# Folding toy quadcopter with camera

## Who it's for
- Families buying a first camera drone: it lives in a bag, opens in seconds and shows its picture on a phone.
- Sold as a set with our handset.

## Who makes it
- We mould plastic toys and cut our own tools. Moving cores take our toolroom longest, so each one must earn its place.
- Assembly is by hand, by people trained in a day.

## Goals
- Volume: 200,000 a year.
- Works cost: 13 dollars at most for the aircraft with battery, without handset.

## Size and mass
- Ready to fly, over everything that turns: within 300 x 270 x 65 mm.
- Folded, it fits a bay of 170 x 140 x 65 mm in the set's carton.
- Flying mass: 120 g at most.

## Flight
- Supply 3.7 V, about 13 W in hover.
- Flying time 0.13 h, nearly 8 minutes.
- Full-throttle thrust at least 1.3 times the weight at 3.7 V.
- Indoors or in calm, dry air, 5 to 35 °C.

## Use and abuse
- Folds and unfolds by hand, without tools, and stays open in flight.
- A hard landing on any one foot: 20 N upward.
- If a propeller is blocked, all motors are off within half a second.
- The camera is aimed by hand, from level to at least 75 degrees down, and stays where it's put.
- The battery comes out without tools, with no more than 5 N from finger and thumb.

## Must fit
- Charging lead: USB micro-B, straight into the battery.
- Toy safety: EN 71-1 and EN 62115.

---

## A large propeller in a small carton

The carton and the power limit pull against each other. A rigid quadcopter in a 170 x 140 mm bay could have propellers of 70 mm at most. The power to hold a given weight in the air goes with one over the diameter, so against 105 mm it needs 105 / 70 = 1.5 times as much. That breaks the 13 W limit, so the arms fold.

I set four 105 mm propellers on a rectangle of 165 x 135 mm. Over the discs that is 270 x 240 mm, with 30 mm between neighbours fore and aft.

## Two layers of arms

The front arms are 64 mm from hinge to rotor and the rear arms 73 mm, but the hinges on one side are only 71 mm apart. In a single layer the folded arms would collide. I therefore put the rear rotors 21.5 mm lower. The rear arms fold forward first, by 114 degrees, and pass under the open front arms. The front arms then fold back by 96 degrees. The rear spinner passes 0.8 mm below the front arm's root. The high front pods need legs of 24.5 mm, and the rear ones only 3 mm feet.

The fuselage is 59 mm wide at the shoulders, 42 at the waist and 60 at the hips. The waist gives the folded arms room.

Rigid propellers would take 168 of the carton's 170 mm laid lengthwise, and 183 mm across if they turned crosswise, where the bay has 140. Each blade therefore swings on its own post, 105 degrees either way. Spinning throws it straight, and a blade that hits something can give way.

## Brushed motors and one gear pair

I estimate 2.9 mN m per rotor at 7,500 rpm in hover, and 3.8 mN m at 8,700 rpm on full throttle. The cost aim decides the motor. Four brushless motors need 24 power transistors, and four brushed ones need 4. I choose an 8 x 16.5 mm coreless motor of 17,000 rpm a volt, which gives 60 / (2π x 17,000) = 0.56 mN m an ampere.

Driving the propeller directly would take 2.9 / 0.56 = 5.2 A in hover, against a rating of 2 A. A 12-tooth pinion and a 55-tooth wheel, ratio 4.58, bring that to 1.1 A plus losses. At full throttle the useful current is 3.8 / 4.58 / 0.56 = 1.5 A, about 1.9 A with losses.

The wheel sits on a 1.5 mm steel shaft in two oiled sintered bronze bushes. The journal runs at π x 1.5 mm x 8,700 rpm = 0.7 m/s, so ball bearings would add cost for nothing. Lift passes from the shaft's head through the wheel's hub to the lower bush. All four pods hold the same drive, and only the motors and blades come in two hands.

## Hinges that click and carry the leads

Each arm turns on a 5 mm post below and a hollow trunnion above. Front arms are trapped between upper and lower shell, rear arms between lower shell and belly cover. The trunnion's 5.8 mm bore passes a motor plug that is 5.3 mm over its corners, so leads arrive with plugs fitted.

Lobes on the arm click past a moulded tongue at about 40 mN m, an estimate. The rotor's reaction about the hinge is 3.8 mN m, a tenth of that.

The worst landing is on a rear foot: 20 N x 78 mm = 1.6 N m. Over 10.7 mm between post and trunnion that is 146 N sideways, and 17 MPa at the post's foot. ABS stands about 40 MPa. That covers the post alone: the landing test must show that the arm's beam and its screwed seam hold too.

## Battery, camera and current

A 600 mAh lithium polymer cell, 49 x 18 x 8 mm, lies in a case that slides in from the tail. It carries its own protection and has an opening for a USB micro-B socket; the socket and the charger aren't in the model yet. Its middle is 10 mm behind the rotors' centre, as far back as the case allows, because camera and nose weigh down the front. Two latches stand out behind the tail. Freeing each takes 0.6 mm of bending, about 3.5 N at the ribs.

The camera housing tilts 90 degrees on two pins. An O-ring on each, squeezed by 0.35 of its 1.5 mm, supplies the friction.

A blocked motor would draw 3.7 V / 0.57 ohm = 6.5 A and turn 18 W into heat. The controller reads each motor's shunt, holds it to 2 A and cuts all four after 0.2 s. Four motors at 2 A and 0.4 A for the rest make 8.4 A, within the battery connector's 10 A and the cell's 15 A. Motor and lamp plugs come from different series, so a hurried assembler can't swap them.

## Tools that open straight

At 200,000 a year nearly everything is injection moulded: ABS for shells, arms, hubs, camera housing and battery case, PC for lenses and light window, PP for blades and acetal for gears. Walls are mostly 0.9 to 1.2 mm, to save mass. The shells part at their seams, and at the arm openings the mould's halves shut on leaning faces. Only the nose trim needs a slide, for the upright holes in its lugs.

The rotor shaft is cold headed, knurled, hardened and ground. The boards are etched FR-4 with soldered parts, and the barometer's foam and its frame are die cut. Motors, bushes, LEDs, camera module, cell, connectors, power switch, O-rings and 36 screws are bought.

## Assembly and service

Pinions go on motors and wheels on shafts, then both go into the arm from below. The hub is pressed on while the pod is open, with an anvil behind the shaft's head. The cover with its lamp follows, then blades and cap. Rear arms and camera go under the lower shell and the belly cover closes them in. Flight board, front arms and nose go on top, their leads are plugged into the board, and the upper shell is screwed down. The power button snaps in from outside and the battery, welded shut by ultrasound, slides in last.

Blades change with two screws. To change a motor, the arm must come out of the fuselage, the hub be pulled and the shaft drawn.

## Check against the brief

**Size.** Open: met, 270 x 240 x 55 mm of 300 x 270 x 65. Folded: met, about 144 x 125 x 55 mm of 170 x 140 x 65, with the blades laid back.

**Mass.** Met on estimate at 106 g of 120, but hover power needs 85 g. So 21 g must come out of the mouldings before release, over a third of their 58 g of ABS. Which walls and ribs can give it has still to be worked out, and the model doesn't have this lightening. It may cost strength in a hard landing: with walls from 0.9 mm, the lightened pieces must still be shown to fill in the mould and to bear the 20 N.

**Power and time.** Both are missed. In hover a motor needs 2.02 V for its speed and 1.4 A x 0.52 ohm = 0.73 V for itself and its branch. The pack's 0.05 ohm leaves 3.46 V of 3.7, so the pulse width is about 80 %. Four motors at 1.4 A and 80 %, plus 0.4 A, make 4.9 A or 18 W. The 16 W in the model's data count only the motor's own 0.42 ohm. Over 0.13 h the 4.9 A would use 106 % of the cell. At 85 g it would be 18 x (85 / 106)^1.5 = 13 W, or 3.5 A, which uses 76 % of the cell. Both are then to be tested.

**Thrust.** Missed in level flight. It goes with speed squared: (8,700 / 7,500)² = 1.35 times the weight with all four at full throttle, which is to be tested. The centre of mass lies about 8 mm forward, so the front pair carries 56 % and has only 1.2 times its share; at 85 g it would have 1.5. At 3.5 V I expect 1.1, so the margin shrinks late in the flight.

**Landing.** To be tested. I expect a front foot to bear about 36 N before the mouldings are lightened, and less after; the rear arm has the longer lever and should be tested first.

**Folding.** Met by hand, without tools; holding open in flight is to be tested. Forced past open with the fuselage clamped, the lower shell may yield at about 27 N on a front hub. How much thicker the shell must be round the hinge posts is to be settled before release.

**Blocked propeller.** To be tested; set to 0.2 s.

**Camera.** Tilt met at 90 degrees, where 75 are asked; its holding friction and the picture on the phone are to be tested.

**Battery.** Removal without tools is met; the 3.5 N pinch, and the pull against the contacts are to be tested. So is USB micro-B charging, once the socket and charger have been added.

**Climate.** To be tested. The drone is vented and has no seals, so it stays a dry-weather toy.

**EN 71-1 and EN 62115.** To be tested.

**Volume.** The processes suit 200,000 a year. The drive's press fits need closer limits than moulding and knurling usually hold, so their core pins must be corrected on first samples. Whether people trained in a day can assemble the drone is to be tried on these too.

**Cost.** Not costed, so the 13 dollars aren't shown: parts, moulding and assembly must still be priced. Brushed motors, plain bushes, one drive for all pods and a single slide serve it.

design.py (build123d, millimetres) builds the pieces and their assembly, and ends with product, the parts list, where each made piece names the folder of its shop programs. Its other words: bodies: what moves as one, the first standing still; joins: how the copies of a body hold; joints: a tree, each at 0 in the pose drawn; after: joints that move first; holds_by: the pair that keeps a setting, or hand, or load; stops: copies that meet at the end of a range; couples: gears, screws, belts and cables; followers: pushed along until they touch; cables: drawn only; order: each copy with the way it comes from, and how far; show: about six seconds of the product at work; comes_out: pulls right out; limbs: a latch, tab or flap that bends as part of its piece; yearly: how many are made in a year; spec: the ratings, loads, sizes and flows of such a product; drives: what moves each axis; balances: it walks, flies, swims or balances; tolerances: datums, sizes and fits that matter, by piece. Part 1 of 3:

FILE: design.py
"""Folding toy quadcopter. The nose points to -y, the aircraft's left is +x."""

import math
from bisect import bisect
from functools import cache

from build123d import *


WIDTH, LENGTH, HEIGHT = 270, 240, 55
ROTOR_R = 52.5
ROTOR_X, ROTOR_Y = WIDTH / 2 - ROTOR_R, LENGTH / 2 - ROTOR_R
WALL, DRAFT = 0.9, 1.0  # of the mouldings, where no other is named; the draft in degrees
CANOPY_WALL, BELLY_WALL, CASE_WALL, COVER_WALL, DRUM_WALL, CAMERA_WALL, BUTTON_WALL = 0.97, 0.95, 0.95, 0.95, 1, 1, 1
CORNER_R, ROOT_R = 0.45, 0.3  # inside corners between walls, and at the roots of ribs
SHUT_OFF = 3  # lean of a window's edge where the mould's halves shut on each other
PLAY, GRIP, LIGHT_GRIP = 0.2, 0.04, 0.03  # on a diameter: running clearance, interference, and that on the thin shafts
SMALL_SCREW, BIG_SCREW = (1.4, 4), (1.7, 6)  # thread-forming pan heads, diameter and length
PILOT = 0.8  # pilot hole over screw diameter

# Rotor drive. Heights count from the underside of the pod
MODULE, PINION_TEETH, GEAR_TEETH, BACKLASH = 0.3, 12, 55, 0.06
MOTOR_X = MODULE * (PINION_TEETH + GEAR_TEETH) / 2
MOTOR_D, MOTOR_L, MOTOR_SHAFT_D, MOTOR_Z = 8, 16.5, 1, 4.7  # seat for an 816 coreless motor, over its end cap
MOTOR_PLAY, LEAD_D, LEAD_ROOM_D, LEAD_ROOM_H = 0.15, 0.8, 5.4, 0.9  # under the can; its two leads, and their room over the end cap
PINION_Z, PINION_L, PINION_RECESS_D, PINION_RECESS_L = 1.4, 3.1, 2.4, 0.3
GEAR_Z, GEAR_FACE, GEAR_HUB_D, GEAR_HUB_L, GEAR_RIM_D = 1.9, 1.8, 4, 2.4, 14
SHAFT_D, SHAFT_SEAT_D, SHAFT_HEAD_D, SHAFT_HEAD_L, SHAFT_FLATS, SHAFT_FLATS_L = 1.5, 1.7, 2.6, 0.6, 1.1, 4.5
SHAFT_END_D, KNURL_GRIP = 1.4, 0.08  # the knurled end passes through the bushes
GEAR_HOLES, GEAR_HOLE_R, GEAR_HOLE_D = 5, (GEAR_RIM_D + GEAR_HUB_D) / 4, 3.6
BUSH_D, BUSH_L, BUSH_FLANGE_D, BUSH_FLANGE_L = 3, 2.6, 4, 0.5
TOWER_Z, TOWER_D = 5, 4.8
PINION_BAND, GEAR_BAND, HUB_BAND = (-0.04, 0.02), (0, 0.065), (-0.045, 0.02)  # limits of the pressed bores: each grips at both
KNURL_BAND, BUSH_BAND = (0, 0.05), (-0.035, 0.035)  # limits over the knurls' crests, and of the bushes' seats

# Pod and arm, along x from the rotor to the hinge
POD_R, POD_TOP, BELL_R, BELL_Z, ARM_SEAM = 10.4, 23.3, 9.2, 17, 11.5
HUMP = POD_TOP - 0.2  # top of the beam over the motor
POD_VENT_R, POD_VENT_D = 5.4, 2.2
BEAM_WALL, ROOT_RIBS, WIRE_SLOT, WIRE_SLOT_Z = 1.2, {8.8: 1.8, 5.8: 1.8}, 2.2, 14.2  # ribs where the arm meets its stops: place from the hinge, thickness
DRUM_R, DRUM_LOW, DRUM_TOP = 6, 9.5, 20.3
TRUNNION_D, TRUNNION_BORE, TRUNNION_L, POST_D, POST_L = 7.6, 5.8, 2, 5, 2.6  # the bore passes a two-way plug, 5.3 over its corners
SPIGOT_TOP = 13.3  # the cover's spigot in the arm's drum carries the hinge's force
ARM_SCREW_BACK, ARM_SCREW_Z, ARM_RIB_X = 15, 11.9, 22
EAR_R, EAR_ANGLE, EAR_W, EAR_LOW, EAR_TOP = 12.2, 39, 5, 8.6, 15.8  # two screws hold the pod shut, in the corners between pod and beam
FINGER_ANGLES, FINGER_W, FINGER_L = (110, 180, 250), 1.6, 2  # they reach from the pod into its cover
LAMP_X, LAMP_Z = 30, ARM_SEAM
LAMP_D, LAMP_L, LAMP_FLANGE, LAMP_PITCH = 3, 5.16, 1, 2.54  # a 3 mm LED
LEG_X = -4.8
LOBE_R, LOBE_AT, NOSE_R, NOSE_AT = 0.4, 6.45, 0.6, 6.7  # tips of the detent's lobe on the drum and of the tongue's nose: radius, and centre from the hinge
LOBE_FLANK, PRELOAD = 45, 0.2  # at either stop the tongue is still bent so far, and presses on the lobe's flank
TONGUE_W, TONGUE_T = (6.4, 3.6), (1.8, 0.9)  # at root and tip

# Propeller
HUB_Z, HUB_PLATE, HUB_W, HUB_BOSS_D, HUB_SPIGOT_D = POD_TOP + BUSH_FLANGE_L + PLAY, 1.1, 6.6, 5.2, 4.2
PIVOT_X, PIVOT_D, EYE_D, EYE_H, EYE_PLAY = 6, 3.2, 6.4, 1.8, 0.15
CAP_Z, CAP_PLATE, SPINNER_D, SPINNER_H = HUB_Z + HUB_PLATE + EYE_H + EYE_PLAY, 1.2, 7.6, 3.45
BLADE_SWING, BLADE_EDGE, BLADE_LIFT = 105, 0.7, 0.35  # so lifted, a folded blade's trailing edge clears the arm with all play taken up
BLADE = [  # from the pivot: x, leading edge, trailing edge, pitch angle, thickness
    (1, 2.9, -2.9, 0, 1.6), (5, 3.1, -3.1, 0, 1.6), (9, 4.2, -4.8, 17, 1.4), (15, 5.2, -7, 22, 1.3), (23, 5, -7, 21, 1.2),
    (33, 4.2, -5.6, 16.5, 1), (42, 3, -3.6, 13, 0.9), (ROTOR_R - PIVOT_X, 1.2, -1.6, 12, 0.9)]

# The two kinds of arm: rotor, hinge, underside of the pod, plan angle when folded, leg (top and foot diameter)
# and the beam's rows (x, half width, top, underside)
ARMS = {
    "front": dict(rotor=(ROTOR_X, -ROTOR_Y), hinge=(22.5, -45), base=HEIGHT - CAP_Z - SPINNER_H, folded=75, leg=(8.8, 5.8),
                  rows=[(3, 5.9, HUMP, 5), (15, 5.9, HUMP, 5.6), (26, 5.8, 19.4, 7.5), (38, 5.6, 18.8, 9.4), (50, 5.5, 19.4, 9.8), (66, 5.5, 20, 9.8)]),
    "rear": dict(rotor=(ROTOR_X, ROTOR_Y), hinge=(22, 26), base=3, folded=-80, leg=(6, 5.2),
                 rows=[(3, 5.9, HUMP, 4.6), (15, 5.9, HUMP, 5), (26, 5.5, 19.2, 6), (40, 5, 18.4, 7), (54, 4.7, 18.6, 7.6), (63, 4.5, 19, 9.7), (75, 4.5, 19.8, 9.8)]),
}
for _arm in ARMS.values():
    _dx, _dy = (r - h for r, h in zip(_arm["rotor"], _arm["hinge"]))
    _arm.update(length=math.hypot(_dx, _dy), open=math.degrees(math.atan2(_dy, _dx)))
    _arm.update(swing=_arm["folded"] - _arm["open"], tongue=(_arm["folded"] + _arm["open"]) / 2 + 180)
FRONT, REAR = ARMS["front"], ARMS["rear"]

# Fuselage
NOSE_Y, TAIL_Y = -70, 34.5
DECK_LOW = REAR["base"] + DRUM_TOP + PLAY
DECK = DECK_LOW + WALL
SEAM_FRONT, SEAM_REAR, SEAM_RAMP = FRONT["base"] + DRUM_LOW - PLAY, 27, (-22, 4)
CANOPY = [  # y, half width at the rim, shoulder (x, z, rounding), foot of the spine (x, z), edge of the spine (x, z), crown
    (-72, 24, 22, 47, 4.5, 14.5, 48.4, 12.5, 49.3, 50),
    (-62, 27.5, 25.5, 50.3, 5, 15.5, 51.8, 13.5, 52.8, 53.6),
    (-50, 29.5, 28, 51.8, 5, 15, 53.2, 13, 54.2, 55),
    (-39, 29.5, 28, 51.8, 5, 14, 53.2, 12, 54.2, 55),
    (-30, 25.5, 23.5, 50.8, 4.5, 13, 52.6, 11, 53.8, 54.5),
    (-21, 21.5, 19, 49.6, 3.8, 12.5, 51.8, 10.5, 53.2, 53.9),
    (-10, 21, 18.5, 47.8, 3.8, 12.5, 50.6, 10.5, 52.2, 53),
    (2, 22, 19.8, 43, 4, 13.5, 48.2, 11.5, 50.6, 51.5),
    (13, 26, 24.6, 34.5, 3.5, 15.5, 44, 13, 49, 50),
    (23, 30, 29.2, 30, 2.4, 16.5, 41, 14, 48.3, 49.2),
    (37, 30, 29.3, 29.2, 2, 16.5, 38, 14.2, 47, 47.8)]
TUB = [  # lower shell: y, half width at the seam, lean of the side
    (-74, 17.4, 0.2), (-61, 18.4, 0.2), (-50, 21.5, 0.12), (-36, 21.5, 0.2), (-21, 21.5, 0.3), (-10, 21, 0.3), (2, 22, 0.2),
    (13, 26, 0.1), (23, 30, 0.1), (37, 30, 0.1)]
BELLY = [(-73, 14.4, 19.5), (-62, 15, 18), (-52, 15.5, 13.5), (-41, 15.5, 10), (0, 15.5, 10), (37, 15.5, 10)]  # y, half width, underside
NOSE = [(0, 24.8, 31.6, 50, 5), (3.5, 22, 32.4, 48.6, 5), (6.5, 17.8, 33.4, 46.8, 4.6), (8.5, 13, 35, 44.4, 3.5)]  # forward of the seam: depth, half width, bottom, top, rounding
TAIL_CHAMFER, TAIL_RAKE, NOSE_RAKE = 5, 8, 0.6
CUP_R, CUP_WALL, CUP_FLOOR = 7.2, 1.5, 1.2  # room round a rear root, the wall that stops the arm, and the floor
NOSE_SCREW, HIP_SCREW, LUG_Z, LUG_H = (21, -61), (19.5, 13), 38, 1.2
BELLY_SCREWS, BELLY_SCREW_Z, HIP_SCREW_Z, SEAT = [(9, -41), (8, 20)], 16, DECK_LOW + 1.7, 1.2
BOSS_D, WELL_D = 3, 5.6  # bosses for the small screws, and round the shell screws' heads
NOSE_RIB_X, NOSE_RIB_TOP, NOSE_RIB_L = 18.7, 47.2, 2.5
EYE_X, EYE_Z, LENS_D, LENS_H = 12.5, 40, 5, 1.6
WINDOW_Y, WINDOW_SIZE, WINDOW_Z = -65.5, (24, 4.4), 49.8
WINDOW_LAMP_Z = WINDOW_Z - PLAY - LAMP_L
CHEEK_VENT, CHEEK_VENT_SIZE = (20.4, 42.6), (1.6, 4.4)
HIP_VENT_X, HIP_VENT_YS, HIP_VENT_SIZE = 21, (16.8, 20, 23.2, 26.4), (7, 1.4)
BELLY_VENTS, BELLY_VENT_PITCH, BELLY_VENT_YS, BELLY_VENT_SIZE = 7, 2.6, (-17, 5), (1.5, 20)
BUTTON_Y, BUTTON_D, BUTTON_TOP, BUTTON_STOP, BUTTON_TRAVEL = -14, 7, 53.8, 46.8, 0.25
BUTTON_PLAY, BUTTON_BARB, BUTTON_LEG = 0.5, 0.5, 76  # it snaps in from outside on two legs, so many degrees wide, and rests on the switch with play over their barbs

# Camera
CAMERA_Y, CAMERA_W, CAMERA_R, CAMERA_FRONT, CAMERA_SPLIT = -63.5, 17, 6.5, 10.5, 2.6
CAMERA_PIN_D, CAMERA_PIN_L, CAMERA_BARREL_D, CAMERA_TILT = 4.3, 3.1, 6.6, 90
RING_BORE, RING_CORD, RING_X = 2, 1.5, CAMERA_W / 2 + CAMERA_PIN_L - 0.9  # friction O-rings on the pins' ends
BAY_X, BAY_Y, BAY_Z = CAMERA_W / 2 + PLAY, CAMERA_Y + CAMERA_R + PLAY, DECK_LOW + CAMERA_R + PLAY
SADDLE, SADDLE_SIZE = (BAY_X + 2.4, CAMERA_Y), (3.6, CAMERA_PIN_D + 2.4)
MODULE_SIZE, MODULE_Z, CAMERA_SCREW = (8.5, 8.5, 2.5), 2.4, (5.8, 0)
RIBBON_W, RIBBON_Y, RIBBON_SLOT = 12.5, -3.4, (13.2, 1.2)  # the stiff end of a ribbon of 24 ways at 0.5, and the slot that passes it

# Battery, round a 600 mAh pouch cell
CELL = (18, 49, 8)
CASE_X, CASE_FRONT, CASE_BACK = 10.3, -31, 36
CASE_LOW, CASE_SEAM, CASE_TOP, CASE_LAP = DECK + 0.1, DECK + 4.9, DECK + 10.7, 0.5
CASE_NOSE, WELD_RIDGE = 1.2, 0.35  # chamfer of the leading corners; height of the energy director in the lid's step
HUMP_Y, HUMP_TOP = 23, 49.2
LATCH_ROOT, LATCH_END, LATCH_X, LATCH_T, LATCH_BARB, LATCH_TRAVEL = 22, TAIL_Y + 9, 12.2, 1.8, 0.8, 1.25
RAIL_YS, KEEPER_YS = (-28, 5.5, 16.5), (8, 13, 21)  # guides in the fuselage: front end, start of the lead-in, rear end
RAIL_H, KEEPER_RAMP = 2.4, 4
CELL_Y = CASE_BACK - CASE_WALL - 0.6 - CELL[1] / 2

# Boards: size, place of the middle of the underside, and what the mouldings need to know of them
BOARD_T = 0.8
FLIGHT_SIZE, FLIGHT_AT, FLIGHT_HOLE = (30, 40), (0, -20, 37.4), (13, 16.8)
WIFI_SIZE, WIFI_AT, WIFI_HOLES = (25, 46), (0, -11, 14.4), [(-10.2, 20.5), (10.2, -13.5)]
PACK_SIZE, PACK_AT = (18, 13.4), (0, -23.1, CASE_LOW + 2.7)
MOTOR_SOCKETS = [(12, -11.6, 90), (-12, -11.6, -90), (8.5, 17.2, 180), (-8.5, 17.2, 180)]  # on the flight board: x, y, turn
LAMP_SOCKETS = [(12.3, -6, -90), (-12.3, -6, 90), (2.92, 17.6, 0), (-2.92, 17.6, 0), (-3.2, -17.7, 180)]  # the last is the head lamps'
LINK_SOCKET, WIFI_SOCKET = (4.4, -17.4, 0), (10.2, -3, 90)
PICOBLADE = dict(pitch=1.25, width=3.2, height=4.2, mated=5.7)  # Molex PicoBlade, for the motors and the Wi-Fi board
JST_SH = dict(pitch=1, width=2.9, height=4.25, mated=6.3)  # JST SH, for the lamps: their plugs and the motors' don't mate with each other's sockets
SOCKET_ENDS = 3  # a socket is as long as its row of pins and the ends
SWITCH_SIZE, SWITCH_TOP = (4.2, 3.2, 1.8), 2.5
BAROMETER_AT, ANTENNA_AT = (-9.5, 9.6), (-13.4, 1.4)
FOAM_SIZE, FRAME_T, FRAME_WINDOW = (7, 7, 3), 1.5, 3.6  # the foam lies on a frame that stands round the barometer
CELL_PADS = [(-3.6, 4.8), (3.6, 4.8)]
CONTACT_X, CONTACT_W, CONTACT_PITCH, CONTACT_H = -4.6, 8, 2.5, 4  # three-way blade connector
USB_X, USB_W, USB_H = 4.3, 8.2, 3.2  # opening for a USB micro-B socket
LINK_WINDOW = ((0, -44.8), (13, 8))  # in the deck: place and size; it passes the four-way plug of the Wi-Fi board's lead
DECK_WINDOWS = [LINK_WINDOW, ((0, -7.5), (17, 44)), ((0, 26), (12, 11))]  # they air the battery and the belly

ADD, CUT, KEEP = Mode.ADD, Mode.SUBTRACT, Mode.INTERSECT
UP = (Align.CENTER, Align.CENTER, Align.MIN)
SIDES = (1, -1)


def slope(degrees):
    return math.tan(math.radians(degrees))


def polar(r, degrees, centre=(0, 0)):
    return centre[0] + r * math.cos(math.radians(degrees)), centre[1] + r * math.sin(math.radians(degrees))


def both(*spots):
    """Each spot on the left and on the right."""
    return [(side * x, y) for x, y in spots for side in SIDES]


def between(rows, s):
    """The row at s, on curves that pass through the given rows and never overshoot them."""
    k = min(max(bisect([r[0] for r in rows], s) - 1, 0), len(rows) - 2)
    rates = [[(v - u) / (b[0] - a[0]) for u, v in zip(a, b)] for a, b in zip(rows, rows[1:])]
    slopes = [rates[0], *([2 * p * q / (p + q) if p * q > 0 else 0 for p, q in zip(a, b)] for a, b in zip(rates, rates[1:])), rates[-1]]
    h = rows[k + 1][0] - rows[k][0]
    t = (s - rows[k][0]) / h
    return [(1 + 2 * t) * (1 - t) ** 2 * a + t * (1 - t) ** 2 * h * p + t * t * (3 - 2 * t) * b + t * t * (t - 1) * h * q
            for a, b, p, q in zip(rows[k], rows[k + 1], slopes[k], slopes[k + 1])]


def steps(first, last, count):
    return [first + (last - first) * k / (count - 1) for k in range(count)]


def across(rows, s, column, wall):
    """How far a wall reaches along one column of the rows, where that column runs at a slant."""
    return wall * math.hypot(1, between(rows, s + 0.5)[column] - between(rows, s - 0.5)[column])


def rounded(corners, legs):
    """A closed outline through the corners; one with a leg is rounded over that length each way."""
    corners, edges, ends = [Vector(c) for c in corners], [], []
    for k, (here, leg) in enumerate(zip(corners, legs)):
        ends.append([here + (other - here).normalized() * leg for other in (corners[k - 1], corners[(k + 1) % len(corners)])])
    for k, (here, leg) in enumerate(zip(corners, legs)):
        edges += [Edge.make_tangent_arc(ends[k][0], here - ends[k][0], ends[k][1])] if leg else []
        edges.append(Edge.make_line(ends[k][1], ends[(k + 1) % len(corners)][0]))
    return Wire(edges)


def grown(outline, by):
    """A counterclockwise polygon with its sides moved outward."""
    result = []
    for a, b, c in zip([outline[-1], *outline], outline, [*outline[1:], outline[0]]):
        m, n = (Vector(q[1] - p[1], p[0] - q[0]).normalized() for p, q in ((a, b), (b, c)))
        moved = Vector(b) + (m + n) * (by / (1 + m.dot(n)))
        result.append((moved.X, moved.Y))
    return result


def prism(outline, root, tip, draft=DRAFT, leg=0):
    """A drafted prism along z: it has the outline at its tip and grows toward its root."""
    if sum(a[0] * b[1] - b[0] * a[1] for a, b in zip(outline, [*outline[1:], outline[0]])) < 0:
        outline = outline[::-1]
    more = abs(root - tip) * slope(draft)
    return Solid.make_loft([rounded([(x, y, z) for x, y in grown(outline, by)], [leg and leg + by] * len(outline)) for z, by in ((root, more), (tip, 0))], ruled=True)


def pad(at, size, root, tip, draft=DRAFT, leg=0):
    """A drafted block about a spot, with that size at its tip."""
    return prism([(at[0] + i * size[0] / 2, at[1] + j * size[1] / 2) for i, j in ((-1, -1), (1, -1), (1, 1), (-1, 1))], root, tip, draft, leg)


def peg(at, d, root, tip, draft=DRAFT):
    """A drafted boss or core pin along z, with diameter d at its tip."""
    plane = Plane((*at, root), x_dir=(1, 0, 0), z_dir=(0, 0, tip - root))
    length = abs(tip - root)
    return Solid.make_cone(d / 2 + length * slope(draft), d / 2, length, plane) if draft else Solid.make_cylinder(d / 2, length, plane)


def turned(profile, legs=None, at=(0, 0)):
    """A body of revolution about an upright axis, from corners (r, z). Its seam looks to -x."""
    outline = rounded([(at[0] - r, at[1], z) for r, z in profile], legs or [0] * len(profile))
    return Solid.revolve(Face(outline), 360, Axis((*at, 0), (0, 0, 1)))


def trough(rows, first, last, rim, leg, wall=0.0, lean=4, count=32):
    """A smooth channel along x, open at the height rim, from rows (x, half width, height of the closed side). With wall: the room in it."""
    sections = []
    for x in steps(first, last, count):
        _, half, far = between(rows, x)
        way = math.copysign(1, far - rim)
        half, far, past = half - across(rows, x, 1, wall), far - way * across(rows, x, 2, wall), rim - 2 * way
        near, narrow = half + 2 * slope(lean), half - abs(far - rim) * slope(lean)
        sections.append(rounded([(x, near, past), (x, narrow, far), (x, -narrow, far), (x, -near, past)], [0, leg - wall, leg - wall, 0]))
    return Solid.make_loft(sections)


def slab(low, high, reach=200):
    return Solid.make_box(2 * reach, 2 * reach, high - low, Plane((-reach, -reach, low)))


def inside_corners(part, turn=30):
    """The hollow edges at which two faces turn by more than so many degrees."""
    first, found = {}, ShapeList()
    for face in part.faces():
        for edge in face.edges():
            other, way = first.setdefault(edge, (face, edge))
            m, n = (side.normal_at(way @ 0.5) for side in (other, face))
            if m.get_angle(n) > turn and m.cross(n).dot(way % 0.5) < 0:
                found.append(edge)
    return found


def roots(part, ribs):
    """The inside corners at which these ribs or bosses stand on the part."""
    return inside_corners(part).filter_by(lambda edge: any(rib.distance_to(edge @ 0.5) < 0.01 for rib in ribs))


def seam_z(y):
    """The height at which the upper shell meets the lower."""
    share = min(max((y - SEAM_RAMP[0]) / (SEAM_RAMP[1] - SEAM_RAMP[0]), 0), 1)
    return SEAM_FRONT + share * (SEAM_REAR - SEAM_FRONT)


def under_seam(lift=0.0, reach=150):
    side = [(y, seam_z(y) + lift) for y in (-reach, *SEAM_RAMP, reach)] + [(reach, -reach), (-reach, -reach)]
    return Solid.extrude(Face(Wire.make_polygon([(-reach, y, z) for y, z in side])), (2 * reach, 0, 0))


# The outer bodies. With a wall, each gives the room inside it.

def canopy_corners(y):
    _, rim, xb, zb, _, xc, zc, xd, zd, crown = between(CANOPY, y)
    foot = Vector(rim, seam_z(y))
    lean = (rim - xb) / (zb - foot.Y)
    return [Vector(rim + lean * (foot.Y - 22), 22), Vector(xb, zb), Vector(xc, zc), Vector(xd, zd), Vector(0, crown)]


def canopy_section(y, wall):
    corners, ahead, behind = canopy_corners(y), canopy_corners(y - 0.5), canopy_corners(y + 0.5)
    faces = [Vector(b.Y - a.Y, a.X - b.X).normalized() for a, b in zip(corners, corners[1:])]
    ways = [Vector(1, 0), *((m + n) / (1 + m.dot(n)) for m, n in zip(faces, faces[1:])), Vector(0, 1)]
    a, b, c, d, e = (p - way * wall * math.hypot(1, (r - q).dot(way.normalized())) for p, q, r, way in zip(corners, ahead, behind, ways))
    a += (a - b).normalized() * wall
    leg = between(CANOPY, y)[4] - 0.6 * wall
    low, high = (b + (p - b).normalized() * leg for p in (a, c))
    edges = []
    for side in SIDES:
        A, L, B, H, C, D = ((side * p.X, y, p.Y) for p in (a, low, b, high, c, d))
        run = [Edge.make_line(A, L), Edge.make_bezier(L, B, H), Edge.make_line(H, C), Edge.make_line(C, D)]
        edges += run + [Edge.make_bezier(D, (0, y, 2 * e.Y - d.Y), (-d.X, y, d.Y))] if side > 0 else run[::-1]
    return Wire([*edges, Edge.make_line((-a.X, y, a.Y), (a.X, y, a.Y))])


def tail_limit(wall, rake, z, reach):
    """The plan of the tail with its cut corners, exact at height z and drawn in by rake over reach."""
    half = CANOPY[-1][1] + 10
    plan = [(half, -150), (half, TAIL_Y - TAIL_CHAMFER - 10), (half - TAIL_CHAMFER - 10, TAIL_Y)]
    plan += [(-x, y) for x, y in plan[::-1]]
    return prism(grown(plan, -wall - abs(reach) * slope(rake)), z - reach, z + reach, rake)


def nose_limit(y, rake, z, reach=100):
    """All that lies behind a plane through (y, z) that leans by rake."""
    return Solid.make_box(2 * reach, 2 * reach, 2 * reach, Plane((-reach, 0, -reach))).moved(Location((0, y, z), (-rake, 0, 0)))


@cache
def canopy_body(wall=0.0):
    shell = Solid.make_loft([canopy_section(y, wall) for y in steps(CANOPY[0][0], CANOPY[-1][0], 28)])
    return shell & tail_limit(wall, TAIL_RAKE, SEAM_REAR, 30)


@cache
def tub_body(wall=0.0):
    plans = []
    for z in (DECK_LOW + wall, SEAM_FRONT + 1 + wall):
        side = []
        for y in steps(TUB[0][0], TUB[-1][0], 28):
            _, half, lean = between(TUB, y)
            side.append((half + lean * (z - seam_z(y)) - across(TUB, y, 1, wall) * math.hypot(1, lean), y, z))
        other = [(-x, y, z) for x, y, z in side[::-1]]
        spots = list(range(len(side)))
        plans.append(Wire([Edge.make_spline(side, parameters=spots), Edge.make_line(side[-1], other[0]),
                           Edge.make_spline(other, parameters=spots), Edge.make_line(other[-1], side[0])]))
    tub = Solid.make_loft(plans, ruled=True) & tail_limit(1.25 * wall, 2, SEAM_REAR, -20) & nose_limit(NOSE_Y + wall, -NOSE_RAKE, SEAM_FRONT)
    return tub - camera_bay(wall)


def camera_bay(wall):
    return pad((0, BAY_Y - 20), (2 * (BAY_X + wall), 40 + 2 * wall), 0, BAY_Z + wall, 0.6)


def rear_cups(wall):
    share = 1 - wall / BELLY_WALL
    low, r = REAR["base"] + DRUM_LOW - PLAY - share * CUP_FLOOR, CUP_R + share * CUP_WALL
    webs = [] if wall else [pad(at, (6, 6), DECK_LOW + 2, low + 0.1, 3.5) for at in both((BELLY[-1][1], TAIL_Y - 4.9))]  # tie the stop wall to the tail
    return [turned([(0, low), (r - 0.2, low), (r, DECK_LOW + 2), (0, DECK_LOW + 2)], [0, 1.1 - wall, 0, 0], at) for at in both(REAR["hinge"])] + webs


@cache
def belly_body(wall=0.0):
    belly = trough(BELLY, BELLY[0][0], BELLY[-1][0], DECK_LOW, 3.6, wall, count=24).rotate(Axis.Z, 90)
    belly = belly & tail_limit(wall + 0.6, 4, DECK_LOW, -20) & nose_limit(NOSE_Y + 0.3 + wall, -12, DECK_LOW)
    bay = pad((0, BAY_Y - 20), (2 * (BAY_X + wall) + 0.14, 40 + 2 * wall), 0, DECK_LOW + 3, 0.6)
    return (belly - bay).fuse(*rear_cups(wall))


@cache
def nose_body(wall=0.0):
    """Along z, which is the aircraft's -y; y is the aircraft's height."""
    sections = []
    for depth in steps(-0.5 - wall, NOSE[-1][0] - wall, 7):
        _, half, low, high, leg = between(NOSE, depth)
        side, under, over = (across(NOSE, depth + wall / 2, column, wall) for column in (1, 2, 3))
        half, low, high = half - side, low + under, high - over
        sections.append(rounded([(half, low, depth), (half - 1.6, high, depth), (1.6 - half, high, depth), (-half, low, depth)], [leg - wall] * 4))
    return Solid.make_loft(sections)


def ears(tip, draft):
    """The two screw lugs of a pod, from beyond the seam to that height."""
    half = EAR_W / 2 - abs(tip - ARM_SEAM) * slope(draft)
    ear = pad((EAR_R - 1.5, 0), (2 * half + 3, 2 * half), ARM_SEAM + math.copysign(1, ARM_SEAM - tip), tip, draft, 0.75 * half)
    return [ear.rotate(Axis.Z, side * EAR_ANGLE) for side in SIDES]


@cache
def arm_body(kind, wall=0.0):
    arm, r, bell, top = ARMS[kind], POD_R - wall, BELL_R - wall, POD_TOP - 1.2 * wall
    beam = trough([row[:3] for row in arm["rows"]], 3, arm["length"], ARM_SEAM, 2.2, wall * BEAM_WALL / WALL)
    pod = turned([(0, ARM_SEAM - 3), (r + 0.1, ARM_SEAM - 3), (r - 0.2, BELL_Z - 0.8 - wall / 2), (bell, BELL_Z - wall / 2), (bell - 0.3, top), (0, top)], [0, 0, 0, 0, 1.8 - wall, 0])
    less = wall * DRUM_WALL / WALL
    drum = turned([(0, ARM_SEAM - 3), (DRUM_R + 0.06 - less, ARM_SEAM - 3), (DRUM_R - 0.18 - less, DRUM_TOP - less), (0, DRUM_TOP - less)], at=(arm["length"], 0))
    return beam.fuse(pod, drum)


@cache
def cover_body(kind, wall=0.0):
    arm, r, rim = ARMS[kind], POD_R - wall, ARM_SEAM + 3
    beam = trough([(x, half, low) for x, half, _, low in arm["rows"]], 3, arm["length"], ARM_SEAM, 1.3, wall * COVER_WALL / WALL, count=24)
    tub = turned([(0, wall), (r - 0.3, wall), (r + 0.08, rim), (0, rim)], [0, 1.5 - wall, 0, 0])
    well = turned([(0, wall), (MOTOR_D / 2 + 1.1 - wall, wall), (MOTOR_D / 2 + 1.4 - wall, ARM_SEAM), (0, ARM_SEAM)], [0, 1.9 - wall, 0, 0], (MOTOR_X, 0))
    drum = peg((arm["length"], 0), 2 * (DRUM_R - wall), rim, DRUM_LOW + wall, 0)
    (top, foot), floor = arm["leg"], 1.4 * wall - arm["base"]
    leg = turned([(0, floor), (foot / 2 - wall, floor), (top / 2 - wall, 1.4), (0, 1.4)], [0, 1.2 - wall, 0, 0], (LEG_X, 0))
    return beam.fuse(tub, well, drum, leg)


def blade_spots(x):
    """Trailing edge, middle of the camber line and leading edge of the blade at x, and its thickness."""
    _, lead, trail, pitch, thick = between(BLADE, x)
    rise, camber = (lead - trail) / 2 * slope(pitch), (lead - trail) * pitch / 400
    middle = EYE_H / 2 + BLADE_LIFT * rise
    return Vector(x, trail, middle - rise), Vector(x, (lead + trail) / 2, middle + camber), Vector(x, lead, middle + rise), thick


@cache
def blade_body():
    sections = []
    for x in steps(BLADE[0][0], BLADE[-1][0], 36):
        trail, middle, lead, thick = blade_spots(x)
        land = Vector(0, 0, max(BLADE_EDGE, 2 * thick - 1.9) / 2)
        top, under = (Edge.make_bezier(trail + land * s, (middle + Vector(0, 0, s * thick / 2)) * 2 - (trail + lead) / 2 - land * s, lead + land * s) for s in SIDES)
        sections.append(Wire([top, Edge.make_line(lead + land, lead - land), under, Edge.make_line(trail - land, trail + land)]))
    return Solid.make_loft(sections)


@cache
def camera_body(wall=0.0):
    """Along z, which is the way the lens looks; the tilt axis is x."""
    def section(z, half, high, leg):
        return rounded([(half - wall, wall - high, z), (half - wall, high - wall, z), (wall - half, high - wall, z), (wall - half, wall - high, z)], [leg - wall] * 4)
    half, r = CAMERA_W / 2, CAMERA_R
    return Solid.make_loft([section(-6 + wall, half - 0.7, 2.4 + 0.6 * wall, 1.6), section(-4.6 + 0.5 * wall, half - 0.25, 4.5 + 0.2 * wall, 2), section(-2.4, half - 0.08, 6, 2.4),
                            section(0, half, r, 2.4), section(CAMERA_SPLIT, half - 0.04, r - 0.04, 2.4), section(CAMERA_FRONT - 0.8 - wall / 2, half - 0.15 - wall / 4, r - 0.15 - wall / 4, 2.4),
                            section(CAMERA_FRONT - wall, half - 0.9 + wall / 2, r - 0.9 + wall / 2, 2)], ruled=True)


def case_plan(inset, more=0):
    """The battery case at its seam, with its leading corners cut. more moves all sides but those corners outward."""
    x, front = CASE_X + more, CASE_FRONT - more
    half = [(x - CASE_NOSE - 2 * more, front), (x, front + CASE_NOSE + 2 * more), (x, CASE_BACK + more)]
    return grown(half + [(-x, y) for x, y in half[::-1]], -inset)


@cache
def lid_body(wall=0.0):
    def section(y, top, leg):
        half = CASE_X - wall
        return rounded([(half + 0.04, y, CASE_SEAM - 2), (half - (top - CASE_SEAM) * slope(DRAFT), y, top - wall), ((top - CASE_SEAM) * slope(DRAFT) - half, y, top - wall), (-half - 0.04, y, CASE_SEAM - 2)], [0, leg - wall, leg - wall, 0])
    side = [(CASE_FRONT + wall - 0.04, CASE_SEAM - 2), (CASE_BACK - wall + 0.04, CASE_SEAM - 2), (CASE_BACK - wall - 0.2, CASE_TOP + 2), (CASE_BACK - 1.1 * wall - 2.5, HUMP_TOP - 1.2 - 0.9 * wall),
            (HUMP_Y + wall + 0.3, HUMP_TOP - 1.25 * wall + 0.4), (HUMP_Y + wall, CASE_TOP - wall), (CASE_FRONT + wall + 0.1, CASE_TOP - wall)]
    profile = rounded([(-2 * CASE_X, y, z) for y, z in side], [0, 0, 0, 2.6 - wall, 0, 0, 2.2 - wall])
    lid = Solid.extrude(Face(profile), (4 * CASE_X, 0, 0)) & Solid.extrude(Face(section(CASE_FRONT - 5, HUMP_TOP + 0.5, 2.6)), (0, CASE_BACK - CASE_FRONT + 10, 0))
    return lid & prism(case_plan(wall + 30 * slope(DRAFT), 3), CASE_SEAM - 3, CASE_SEAM + 30)


# Features that two pieces, or a piece and its mould, share.

def arm_opening(kind, side, root, tip, draft=0.6, less=0.0):
    """What an arm sweeps in a shell, less so much at the tip. The two straight edges are its stops."""
    arm = ARMS[kind]
    half = between(arm["rows"], arm["length"] - 8)[1] - 0.02 - less
    way = math.copysign(90, arm["swing"])
    first, last = polar(half, arm["open"] - way, arm["hinge"]), polar(half, arm["folded"] + way, arm["hinge"])
    plan = [first, polar(26, arm["open"], first), polar(30, arm["tongue"] + 180, arm["hinge"]), polar(26, arm["folded"], last), last, polar(half, arm["tongue"], arm["hinge"])]
    return prism([(side * x, y) for x, y in plan], root, tip, draft)


def pocket_walls(end):
    """The front arms stop on these: open, on a land as far from the hinge as the skin allows; folded, on a wall that closes the fuselage."""
    half = between(FRONT["rows"], FRONT["length"] - 8)[1]
    way, start, thick = {"open": (-90, 7.6, 3), "folded": (90, 4.4, 1)}[end]
    plan = [polar(along, FRONT[end], polar(half + out, FRONT[end] + way, FRONT["hinge"])) for along, out in ((start, -0.1), (24, -0.1), (24, thick), (start, thick))]
    return [prism([(side * x, y) for x, y in plan], HEIGHT + 1, SEAM_FRONT + 0.3, 0.6) for side in SIDES]


def front_openings():
    return [arm_opening("front", side, SEAM_FRONT - 2, FRONT["base"] + DRUM_TOP + PLAY) for side in SIDES]


def rear_openings():
    """Their edges lean about the level of the arm's seam, where it meets them."""
    less = (ARM_SEAM - DRUM_LOW + PLAY) * (slope(SHUT_OFF) - slope(0.6))
    return [arm_opening("rear", side, DECK_LOW + 2, REAR["base"] + DRUM_LOW - PLAY, SHUT_OFF, less) for side in SIDES]


def battery_openings():
    """In the upper shell: one for the battery's grip, one for its latches."""
    return [pad((0, HUMP_Y - 0.3 + 10), (2 * CASE_X - 0.2, 20), SEAM_REAR - 2, HUMP_TOP + 4),
            pad((0, TAIL_Y), (2 * (LATCH_X + LATCH_T + PLAY), 8), SEAM_REAR - 2, CASE_SEAM + PLAY)]


def window_recess(play=0.1):
    return pad((0, WINDOW_Y), [size + play for size in WINDOW_SIZE], HEIGHT + 2, WINDOW_Z, 0, 1.5)


def button_bore():
    return peg((0, BUTTON_Y), BUTTON_D + PLAY - 0.02, HEIGHT + 1, BUTTON_STOP - 1, 0.55)


def tail_opening():
    return pad((0, TAIL_Y), (2 * (LATCH_X + LATCH_T + PLAY), 6), SEAM_REAR + 2, DECK, 0)


def ribbon_opening(root, tip):
    return pad((0, BAY_Y + 2.5), (RIBBON_W + 1.5, 8), root, tip, SHUT_OFF)


def pin_seats():
    """The camera's pins turn here, and their O-rings are squeezed"""
    reach = CAMERA_W / 2 + CAMERA_PIN_L + PLAY
    return Solid.make_cylinder(CAMERA_PIN_D / 2, 2 * reach, Plane((-reach, CAMERA_Y, DECK_LOW), z_dir=(1, 0, 0)))


def head_wells(spots, outside, seat, screw):
    """Room for a screw's head and its driver, from below."""
    return [peg(at, 1.9 * screw[0] + 0.5, outside, seat) for at in spots]


def shank_holes(spots, seat, screw):
    return [peg(at, screw[0] + 0.2, seat - 0.2, seat + SEAT + 0.2, 0) for at in spots]


def pilots(spots, mouth, way, screw, seat=SEAT, spare=0.6):
    """Blind holes for thread-forming screws, each with a lead-in, and deeper than the screw's tip by spare."""
    r, depth = PILOT * screw[0] / 2, screw[1] - seat + spare
    return [turned([(0, mouth - way * 0.1), (r + 0.3, mouth - way * 0.1), (r, mouth + way * 0.2), (r - depth * slope(0.6), mouth + way * depth), (0, mouth + way * depth)], at=at) for at in spots]


def lower_shell_wells():
    return head_wells(both(NOSE_SCREW), SEAM_FRONT - WALL - 0.5, LUG_Z - SEAT, BIG_SCREW) + head_wells(both(HIP_SCREW), DECK_LOW - 1, HIP_SCREW_Z, BIG_SCREW)


def belly_wells():
    return head_wells(both(*BELLY_SCREWS), 8, BELLY_SCREW_Z, BIG_SCREW)


def root_screw(kind):
    return ARMS[kind]["length"] - ARM_SCREW_BACK, 0


def arm_screws(kind):
    """Spots of the cover's three screws, and the heights at which their heads bear."""
    return [*((polar(EAR_R, side * EAR_ANGLE), ARM_SEAM - SEAT) for side in SIDES), (root_screw(kind), ARM_SCREW_Z)]


def cover_wells(kind):
    return [well for at, seat in arm_screws(kind) for well in head_wells([at], seat - 3 - 3 * (at[1] == 0), seat, SMALL_SCREW)] + [peg((LAMP_X, 0), LAMP_D + 0.3, 3, LAMP_Z - 1.6)]


def hinge_post(at, floor):
    r, top = POST_D / 2, floor + POST_L
    return turned([(0, floor - 0.5), (r, floor - 0.5), (r, top - 0.3), (r - 0.3, top), (1.15, top), (1.1, floor + 0.2), (0, floor + 0.2)], at=at)


def tongue_ends(kind):
    """Heights of a detent tongue's root and tip."""
    return (DECK, FRONT["base"] + ARM_SEAM - 0.2) if kind == "front" else (DECK_LOW, REAR["base"] + DRUM_LOW + 0.4)


def tongue_way(kind, side):
    return ARMS[kind]["tongue"] if side > 0 else 180 - ARMS[kind]["tongue"]


def tongue(kind, side):
    """A tapered leaf with a pointed nose, drawn unbent. The lobes of an arm's drum click past it with about 40 mN m, the give of the deck counted"""
    root, tip = tongue_ends(kind)
    root += math.copysign(0.3, root - tip)

    def section(z, nose, face, half, thick):
        corners = [(nose, 0), (face, -1.1), (face, -half), (face + thick, -half), (face + thick, half), (face, half), (face, 1.1)]
        return rounded([(x, y, z) for x, y in corners], [NOSE_R] + [0] * 6)
    x, y = ARMS[kind]["hinge"]
    crest, point = NOSE_AT - NOSE_R, NOSE_AT - NOSE_R * math.sqrt(2)
    ends = [section(root, crest - 0.14, crest, TONGUE_W[0] / 2, TONGUE_T[0]), section(tip, point + 0.02, point + 1.12, TONGUE_W[1] / 2, TONGUE_T[1] - 0.2)]
    return Solid.make_loft(ends, ruled=True).moved(Location((side * x, y, 0), (0, 0, tongue_way(kind, side))))


def lobes(kind):
    """On the cover's drum. At each stop of the arm one of them has just passed the tongue's nose"""
    flank = math.radians(LOBE_FLANK)
    click = LOBE_FLANK - math.degrees(math.acos((LOBE_R + NOSE_R + LOBE_AT * math.cos(flank)) / (NOSE_AT + PRELOAD)))
    point, foot = LOBE_AT + LOBE_R / math.cos(flank), DRUM_R - 0.6
    half = (point - foot) / math.tan(flank)
    outline = rounded([(point, 0, DRUM_LOW), (foot, half, DRUM_LOW), (foot, -half, DRUM_LOW)], [LOBE_R * math.tan(flank), 0, 0])
    lobe = Solid.extrude(Face(outline), (0, 0, ARM_SEAM - DRUM_LOW))
    return [lobe.moved(Location((ARMS[kind]["length"], 0, 0), (0, 0, side * (abs(ARMS[kind]["swing"]) / 2 - click)))) for side in SIDES]


def eye_recesses():
    return [peg(at, LENS_D, NOSE[-1][0] + 2, EYE_FLOOR, 0) for at in both((EYE_X, EYE_Z))]


def eye_bores():
    return [peg(at, LAMP_D + 0.1, 0, EYE_FLOOR + 0.1, 0.55) for at in both((EYE_X, EYE_Z))]


def cheek_vents():
    return [pad(at, CHEEK_VENT_SIZE, NOSE[-1][0], 0.6, DRAFT, 0.7) for at in both(CHEEK_VENT)]


def plug_openings():
    """In the battery's front wall, for its contact block and charging socket."""
    return [pad((x, CASE_FRONT + 0.5), (w, 2), PACK_TOP - 0.1, PACK_TOP + h + 0.1, 0) for x, w, h in ((CONTACT_X, CONTACT_W - 0.2, CONTACT_H), (USB_X, USB_W, USB_H))]


def case_step(root, tip, play):
    """All that lies inside the half lap of the battery case."""
    return prism(case_plan((CASE_WALL - play) / 2), root, tip, 0)


def tray_body(wall=0.0):
    return prism(case_plan(wall + (CASE_SEAM - CASE_LOW - wall) * slope(DRAFT)), CASE_SEAM + 2 * bool(wall), CASE_LOW + wall)


def tray_room():
    room = tray_body(CASE_WALL)
    return room.fillet(CORNER_R, room.edges().filter_by_position(Axis.Z, CASE_LOW, CASE_SEAM))


def camera_wells():
    return head_wells(both(CAMERA_SCREW), -CAMERA_R - 1, CAMERA_SEAT, SMALL_SCREW)


def camera_room():
    """In the camera's back; it widens toward the rim."""
    return camera_body(CAMERA_WALL) & pad((0, 0), (CAMERA_W - 2 * CAMERA_WALL - 0.3, 2 * CAMERA_R - 2 * CAMERA_WALL - 0.3), CAMERA_SPLIT + 3, -CAMERA_R, 0.6)


def ribbon_slot():
    return pad((0, RIBBON_Y), RIBBON_SLOT, -CAMERA_R - 1, -2, 0)


def button_slits():
    """They free the button's two legs, up to its roof."""
    slit = pad((BUTTON_D / 2, 0), (BUTTON_D / 2, 1), BUTTON_STOP - 4, BUTTON_TOP - BUTTON_WALL, SHUT_OFF)
    return [slit.rotate(Axis.Z, turn + side * BUTTON_LEG / 2) for turn in (0, 180) for side in SIDES]


def gear_outline(teeth, tip_r, undercut=0.0):
    """Involute teeth, 20 degrees; the first points along +x."""
    pitch_r = MODULE * teeth / 2
    base_r, root_r = pitch_r * math.cos(math.radians(20)), pitch_r - 1.25 * MODULE

    def half(r):
        roll = math.acos(min(base_r / r, 1))
        return math.degrees((math.pi * MODULE - BACKLASH) / 4 / pitch_r + slope(20) - math.radians(20) - math.tan(roll) + roll)
    start = max(base_r, root_r)
    flank = [(r, half(r)) for r in (start, (start + tip_r) / 2, tip_r)]
    foot = [(root_r, half(base_r) - undercut)] if root_r < base_r else []
    edges = []
    for k in range(teeth):
        turn = 360 * k / teeth
        up, down, on = ([polar(r, at + way * a) for r, a in foot + flank] for at, way in ((turn, -1), (turn, 1), (turn + 360 / teeth, -1)))
        edges += [Edge.make_line(*side[:2]) for side in (up, down) if foot]
        edges += [Edge.make_three_point_arc(*up[-3:]), Edge.make_line(up[-1], down[-1]), Edge.make_three_point_arc(*down[-3:]), Edge.make_line(down[0], on[0])]
    return Face(Wire(edges))


def shaft_end(grip, root, tip):
    """The shaft's end: its two flats drive the hub, its knurl keeps the hub on against the lift."""
    return peg((0, 0), SHAFT_END_D - grip, root, tip, 0) & pad((0, 0), (SHAFT_FLATS, 2 * SHAFT_D), root, tip, 0)


NOSE_PLACE = Location((0, NOSE_Y, 0), (90, 0, 0))
CAMERA_PLACE = Location((0, CAMERA_Y, DECK_LOW), (90, 0, 0))
EYE_FLOOR = NOSE[-1][0] + 0.5 - LENS_H
EYE_LAMP = EYE_FLOOR - 0.6 - LAMP_L  # depth of the lamp's back; its tip clears the stub of the lens's gate
CAMERA_SEAT = MODULE_Z - PLAY - SEAT
BUTTON_CATCH = BUTTON_STOP - BUTTON_PLAY
FLIGHT_SCREWS = [(x * FLIGHT_HOLE[0], FLIGHT_AT[1] + y * FLIGHT_HOLE[1]) for y in SIDES for x in SIDES]
WIFI_SCREWS = [(x, WIFI_AT[1] + y) for x, y in WIFI_HOLES]
PACK_TOP = PACK_AT[2] + BOARD_T
PACK_POSTS = [(x * (PACK_SIZE[0] / 2 - 0.3), PACK_AT[1] + y) for x in SIDES for y in (5.4, -1)]
BLADE_DROP = FLIGHT_AT[2] - PACK_TOP - CONTACT_H / 2  # from the flight board down to the middle of its contact blades


# The fuselage

def make_upper_shell():
    hinges, roof = both(FRONT["hinge"]), HEIGHT + 1
    arm_top = FRONT["base"] + DRUM_TOP + PLAY
    bore = (TRUNNION_D + PLAY) / 2
    sockets = [turned([(bore + 0.4, arm_top), (bore + 1.1, arm_top), (bore + 1.2, roof), (bore - 0.08, roof), (bore + 0.02, arm_top + 0.3)], at=(x, y))
               - pad((x - math.copysign(2.3, x), y), (10, WIRE_SLOT + 1), arm_top - 1, roof + 1) for x, y in hinges]  # for the trunnions, slit for the wires
    first, ramp, last = KEEPER_YS
    keeper_z = CASE_TOP + PLAY
    lead_in = Wire.make_polygon([(-2, ramp - 1, keeper_z - KEEPER_RAMP / (last - ramp)), (-2, last + 1, keeper_z - 1), (-2, last + 1, keeper_z + KEEPER_RAMP)])
    standing = [
        *(peg(at, 3.6, roof, LUG_Z + LUG_H, 0.6) for at in both(NOSE_SCREW)),
        *(peg(at, 3.6, roof, HIP_SCREW_Z + SEAT, 0.6) for at in both(HIP_SCREW)),
        *pocket_walls("folded"),
        pad((0, (first + last) / 2), (WALL, last - first), roof, keeper_z, 0.6) - Solid.extrude(Face(lead_in), (4, 0, 0)),  # guides the battery in and holds it down
        peg((0, BUTTON_Y), BUTTON_D + 2, roof, BUTTON_STOP, 0.6)]
    inside = [
        *sockets,
        *(pad((x + math.copysign(bore + 3.3, x), y), (6, 4.4), roof, arm_top) - peg((x, y), 2 * bore + 1, arm_top, roof, 0) for x, y in hinges),
        *pocket_walls("open"),
        pad((0, WINDOW_Y), [size + 2.2 for size in WINDOW_SIZE], roof, WINDOW_Z - 1, leg=2)]
    with BuildPart() as shell:
        add(canopy_body())
        add(nose_limit(NOSE_Y, NOSE_RAKE, SEAM_FRONT), mode=KEEP)
        add(under_seam(), mode=CUT)
        add(canopy_body(CANOPY_WALL), mode=CUT)
        fillet(inside_corners(shell.part).filter_by_position(Axis.Y, HUMP_Y, TAIL_Y), CORNER_R)
        add([feature & canopy_body(CANOPY_WALL / 2) for feature in standing])
        fillet(roots(shell.part, standing), ROOT_R)
        add([feature & canopy_body(CANOPY_WALL / 2) for feature in inside])
        add(front_openings(), mode=CUT)
        for opening in battery_openings():
            add(opening, mode=CUT)
        add(pilots(both(NOSE_SCREW), LUG_Z + LUG_H, 1, BIG_SCREW, SEAT + LUG_H, 7) + pilots(both(HIP_SCREW), HIP_SCREW_Z + SEAT, 1, BIG_SCREW, spare=6), mode=CUT)  # cored to the skin
        add(button_bore(), mode=CUT)
        add(window_recess(), mode=CUT)
        add(pad((0, WINDOW_Y), (WINDOW_SIZE[0] - 4, 1.8), WINDOW_Z + 1, WINDOW_Z - 2, 0), mode=CUT)
        add(peg((0, WINDOW_Y), LAMP_D + 0.6, WINDOW_Z + 1, WINDOW_Z - 2, 0), mode=CUT)  # a lamp stands here
        add([pad(at, HIP_VENT_SIZE, roof, SEAM_REAR, 0) for at in both(*((HIP_VENT_X, y) for y in HIP_VENT_YS))], mode=CUT)
    return shell.part

def make_lower_shell():
    rim = [(between(CANOPY, y)[1], y) for y in steps(NOSE_Y - 1, SEAM_RAMP[0] - 1.5, 13)]
    with BuildPart() as shell:
        with BuildSketch(Plane.XY.offset(SEAM_FRONT)):  # the shelf under the shoulders
            with BuildLine():
                Spline(*rim)
                Line(rim[-1], (-rim[-1][0], rim[-1][1]))
                Spline(*((-x, y) for x, y in rim[::-1]))
                Line((-rim[0][0], rim[0][1]), rim[0])
            make_face()
        extrude(amount=WALL, dir=(0, 0, -1))
        add(nose_limit(NOSE_Y, -NOSE_RAKE, SEAM_FRONT), mode=KEEP)
        add(tub_body() & under_seam())
        add(tub_body(WALL), mode=CUT)
        fillet(inside_corners(shell.part), CORNER_R)
        # Inside: battery rails and stop, board bosses, hinge collars, camera saddles
        floor = DECK - WALL / 2
        guide = list(zip((CASE_X + PLAY, CASE_X + PLAY, LATCH_X + LATCH_T + PLAY), RAIL_YS))  # flared to the width of the tail's opening
        rail = guide + [(x + WALL, y) for x, y in guide[::-1]]
        add([prism([(side * x, y) for x, y in rail], floor, DECK + RAIL_H) for side in SIDES])
        add(pad((0, CASE_FRONT - 0.6), (2 * CASE_X - 4, 1), floor, DECK + RAIL_H))
        add(pad((CONTACT_X, CASE_FRONT - 5.95), (CONTACT_W, 1), floor, DECK + 8))
        add([peg(at, TRUNNION_D + 2.4, floor, DECK + 1) for at in both(REAR["hinge"])])
        add([peg(at, WELL_D, SEAM_FRONT - WALL / 2, LUG_Z) for at in both(NOSE_SCREW)])
        add([peg(at, WELL_D, floor, HIP_SCREW_Z + SEAT + 1) for at in both(HIP_SCREW)])
        add([peg(at, 3.6, floor, BELLY_SCREW_Z + SEAT) for at in both(*BELLY_SCREWS)])
        fillet(inside_corners(shell.part), ROOT_R)
        add([peg(at, BOSS_D, floor, FLIGHT_AT[2], 0.6) for at in FLIGHT_SCREWS])
        add([pad(at, SADDLE_SIZE, floor, DECK_LOW + CAMERA_PIN_D / 2 + WALL) for at in both(SADDLE)])
        add([hinge_post(at, SEAM_FRONT) for at in both(FRONT["hinge"])])
        add([peg(at, POST_D + 2, floor, SEAM_FRONT) & tub_body(WALL / 2) for at in both(FRONT["hinge"])])
        add([peg(at, POST_D + 1, SEAM_FRONT - WALL / 2, SEAM_FRONT - 2 * WALL) for at in both(FRONT["hinge"])])
        add([tongue(kind, side) for kind in ARMS for side in SIDES])
        add(tail_opening(), mode=CUT)
        add(lower_shell_wells(), mode=CUT)
        add([peg(at, 3.75, HIP_SCREW_Z + 3, HIP_SCREW_Z + SEAT, 6) for at in both(HIP_SCREW)], mode=CUT)  # the upper shell's bosses locate here
        add(shank_holes(both(NOSE_SCREW), LUG_Z - SEAT, BIG_SCREW) + shank_holes(both(HIP_SCREW), HIP_SCREW_Z, BIG_SCREW), mode=CUT)
        add(pilots(FLIGHT_SCREWS, FLIGHT_AT[2], -1, SMALL_SCREW, BOARD_T, 5) + pilots(both(*BELLY_SCREWS), BELLY_SCREW_Z + SEAT, 1, BIG_SCREW), mode=CUT)
        r = (TRUNNION_D + PLAY) / 2
        add([turned([(0, DECK_LOW - 0.1), (r + 0.4, DECK_LOW - 0.1), (r, DECK_LOW + 0.3), (r, DECK + 2), (0, DECK + 2)], at=at) for at in both(REAR["hinge"])], mode=CUT)
        add([pad(at, size, DECK + 0.1, DECK_LOW - 1, 0, 2) for at, size in DECK_WINDOWS], mode=CUT)
        add(ribbon_opening(DECK_LOW - 2, BAY_Z - 0.6), mode=CUT)
        add(pin_seats(), mode=CUT)
    return shell.part


def tongue_ways():
    return [pad((side * (REAR["hinge"][0] - 6.5), REAR["hinge"][1] + 1.6), (5, 7.6), DECK_LOW + 2, REAR["base"] + DRUM_LOW - PLAY, 4.5) for side in SIDES]


def make_belly_cover():
    floor = BELLY[-1][2] + BELLY_WALL / 2
    with BuildPart() as cover:
        add(belly_body())
        add(slab(0, DECK_LOW), mode=KEEP)
        add(belly_body(BELLY_WALL), mode=CUT)
        add(rear_openings(), mode=CUT)
        add(tongue_ways(), mode=CUT)
        # Inside: hinge posts, screw wells, board bosses, camera saddles
        add([hinge_post(at, REAR["base"] + DRUM_LOW - PLAY) for at in both(REAR["hinge"])])
        add([peg(at, WELL_D, floor - BELLY_WALL, BELLY_SCREW_Z + SEAT + 1) & belly_body(BELLY_WALL / 2) for at in both(*BELLY_SCREWS)])
        add([peg(at, BOSS_D, floor, WIFI_AT[2]) for at in WIFI_SCREWS])
        add([peg((-x, y), 2, floor, WIFI_AT[2]) for x, y in WIFI_SCREWS])
        add([pad(at, SADDLE_SIZE, 15, DECK_LOW) & belly_body(BELLY_WALL / 2) for at in both(SADDLE)])
        add(belly_wells(), mode=CUT)
        add([peg(at, 3.75, BELLY_SCREW_Z + 3, BELLY_SCREW_Z + SEAT, 6) for at in both(*BELLY_SCREWS)], mode=CUT)
        add(shank_holes(both(*BELLY_SCREWS), BELLY_SCREW_Z, BIG_SCREW) + pilots(WIFI_SCREWS, WIFI_AT[2], -1, SMALL_SCREW, BOARD_T + 0.1), mode=CUT)
        half = (BELLY_VENTS - 1) * BELLY_VENT_PITCH / 2
        add([pad((x, y), BELLY_VENT_SIZE, floor + 2, floor - 2, 0, 0.6) for x in steps(-half, half, BELLY_VENTS) for y in BELLY_VENT_YS], mode=CUT)
        add(ribbon_opening(DECK_LOW + 2, DECK_LOW - 5.4), mode=CUT)
        add(pin_seats(), mode=CUT)
    return cover.part


def make_nose_trim():
    front, behind = NOSE[-1][0], NOSE_Y - NOSE_SCREW[1]
    with BuildPart() as trim:
        add(nose_body())
        add(nose_body(WALL), mode=CUT)
        lugs = [pad(at, (4, LUG_H - 0.05), front, behind - 2.2, 0.5) for at in both((NOSE_SCREW[0], LUG_Z + LUG_H / 2))]  # under the front screws
        add(slab(-front, 0), mode=CUT)
        low, high = SEAM_FRONT + 0.1, NOSE_RIB_TOP
        ribs = [pad(at, (WALL, high - low), front, -NOSE_RIB_L, 0.5, 0.35) for at in both((NOSE_RIB_X, (low + high) / 2))]  # stand between shelf and roof, and take knocks
        fork_z, fork_end = WINDOW_LAMP_Z + LAMP_FLANGE, NOSE_Y - WINDOW_Y
        fork = pad((0, fork_z + WALL / 2), (LAMP_D + 2.4, WALL), front, fork_end - 1.8, 0.5)  # holds the third lamp under the window
        room = nose_body(WALL / 2).fuse(slab(behind - 5, 0))
        add([feature & room for feature in (*ribs, fork)])
        fillet(inside_corners(trim.part), ROOT_R)
        add([feature & room for feature in lugs])
        tube_r, tube_end, cup = LAMP_D / 2 + 1, EYE_LAMP + LAMP_FLANGE, EYE_FLOOR - WALL  # a lamp stands in a tube behind each lens
        eye = [(0, tube_end), (tube_r, tube_end), (tube_r + (cup - tube_end) * slope(DRAFT), cup), (3.7, cup), (3.7, front + 0.1), (3.3, front + 0.5), (0, front + 0.5)]
        add([turned(eye, [0, 0, ROOT_R, 0, 0, 0, 0], at) for at in both((EYE_X, EYE_Z))])
        add(eye_recesses(), mode=CUT)
        add(eye_bores(), mode=CUT)
        with BuildSketch(Plane.XZ.offset(-fork_z)):
            with Locations((0, fork_end - 2)):
                SlotCenterToCenter(4, LAMP_D + 0.1, rotation=90)
        extrude(amount=2, both=True, mode=CUT)
        add(cheek_vents(), mode=CUT)
        with BuildSketch(Plane.XY.offset(front)):  # grille
            with Locations((0, EYE_Z - 1.7), (0, EYE_Z + 1.1)):
                SlotOverall(14, 1.3)
        extrude(amount=-2, mode=CUT)
        with BuildSketch(Plane.XZ.offset(-LUG_Z)):
            with Locations(*both((NOSE_SCREW[0], behind))):
                Circle(BIG_SCREW[0] / 2 + 0.1)
        extrude(amount=2, both=True, mode=CUT)
    return trim.part


def make_eye_lens():
    with BuildPart() as lens:
        with BuildSketch(Plane.XZ):
            with BuildLine():
                r = (LENS_D - 0.1) / 2
                Polyline((0, LENS_H + 0.2), (0, 0), (r - 0.3, 0), (r, 0.3), (r, LENS_H - 0.4))
                TangentArc((0, LENS_H + 0.2), (r, LENS_H - 0.4), tangent=(1, 0))
            make_face()
        revolve(axis=Axis.Z)
    return lens.part


def make_light_window():
    with BuildPart() as window:
        add(window_recess(0))
        add(canopy_body(), mode=KEEP)
    return window.part


def make_power_button():
    r, stem_end, low = BUTTON_D / 2, FLIGHT_AT[2] + BOARD_T + SWITCH_TOP, BUTTON_CATCH - 1.5
    with BuildPart() as button:
        add(turned([(0, stem_end), (1, stem_end), (1.15, BUTTON_TOP - BUTTON_WALL), (r - BUTTON_WALL, BUTTON_TOP - BUTTON_WALL), (r - BUTTON_WALL + 0.1, low), (r - 0.15, low), (r + 0.03, BUTTON_CATCH - 0.4),
                    (r - 0.05, BUTTON_TOP), (0, BUTTON_TOP)], [0] * 7 + [0.6, 0]))
        barb = turned([(r - 0.3, low), (r - 0.1, low), (r + BUTTON_BARB, BUTTON_CATCH - 0.4), (r + BUTTON_BARB, BUTTON_CATCH), (r - 0.3, BUTTON_CATCH)])
        add((barb & pad((0, 0), (2 * BUTTON_D, 2.4), low - 1, BUTTON_STOP, 0)).solids())
        add(button_slits(), mode=CUT)
    return button.part
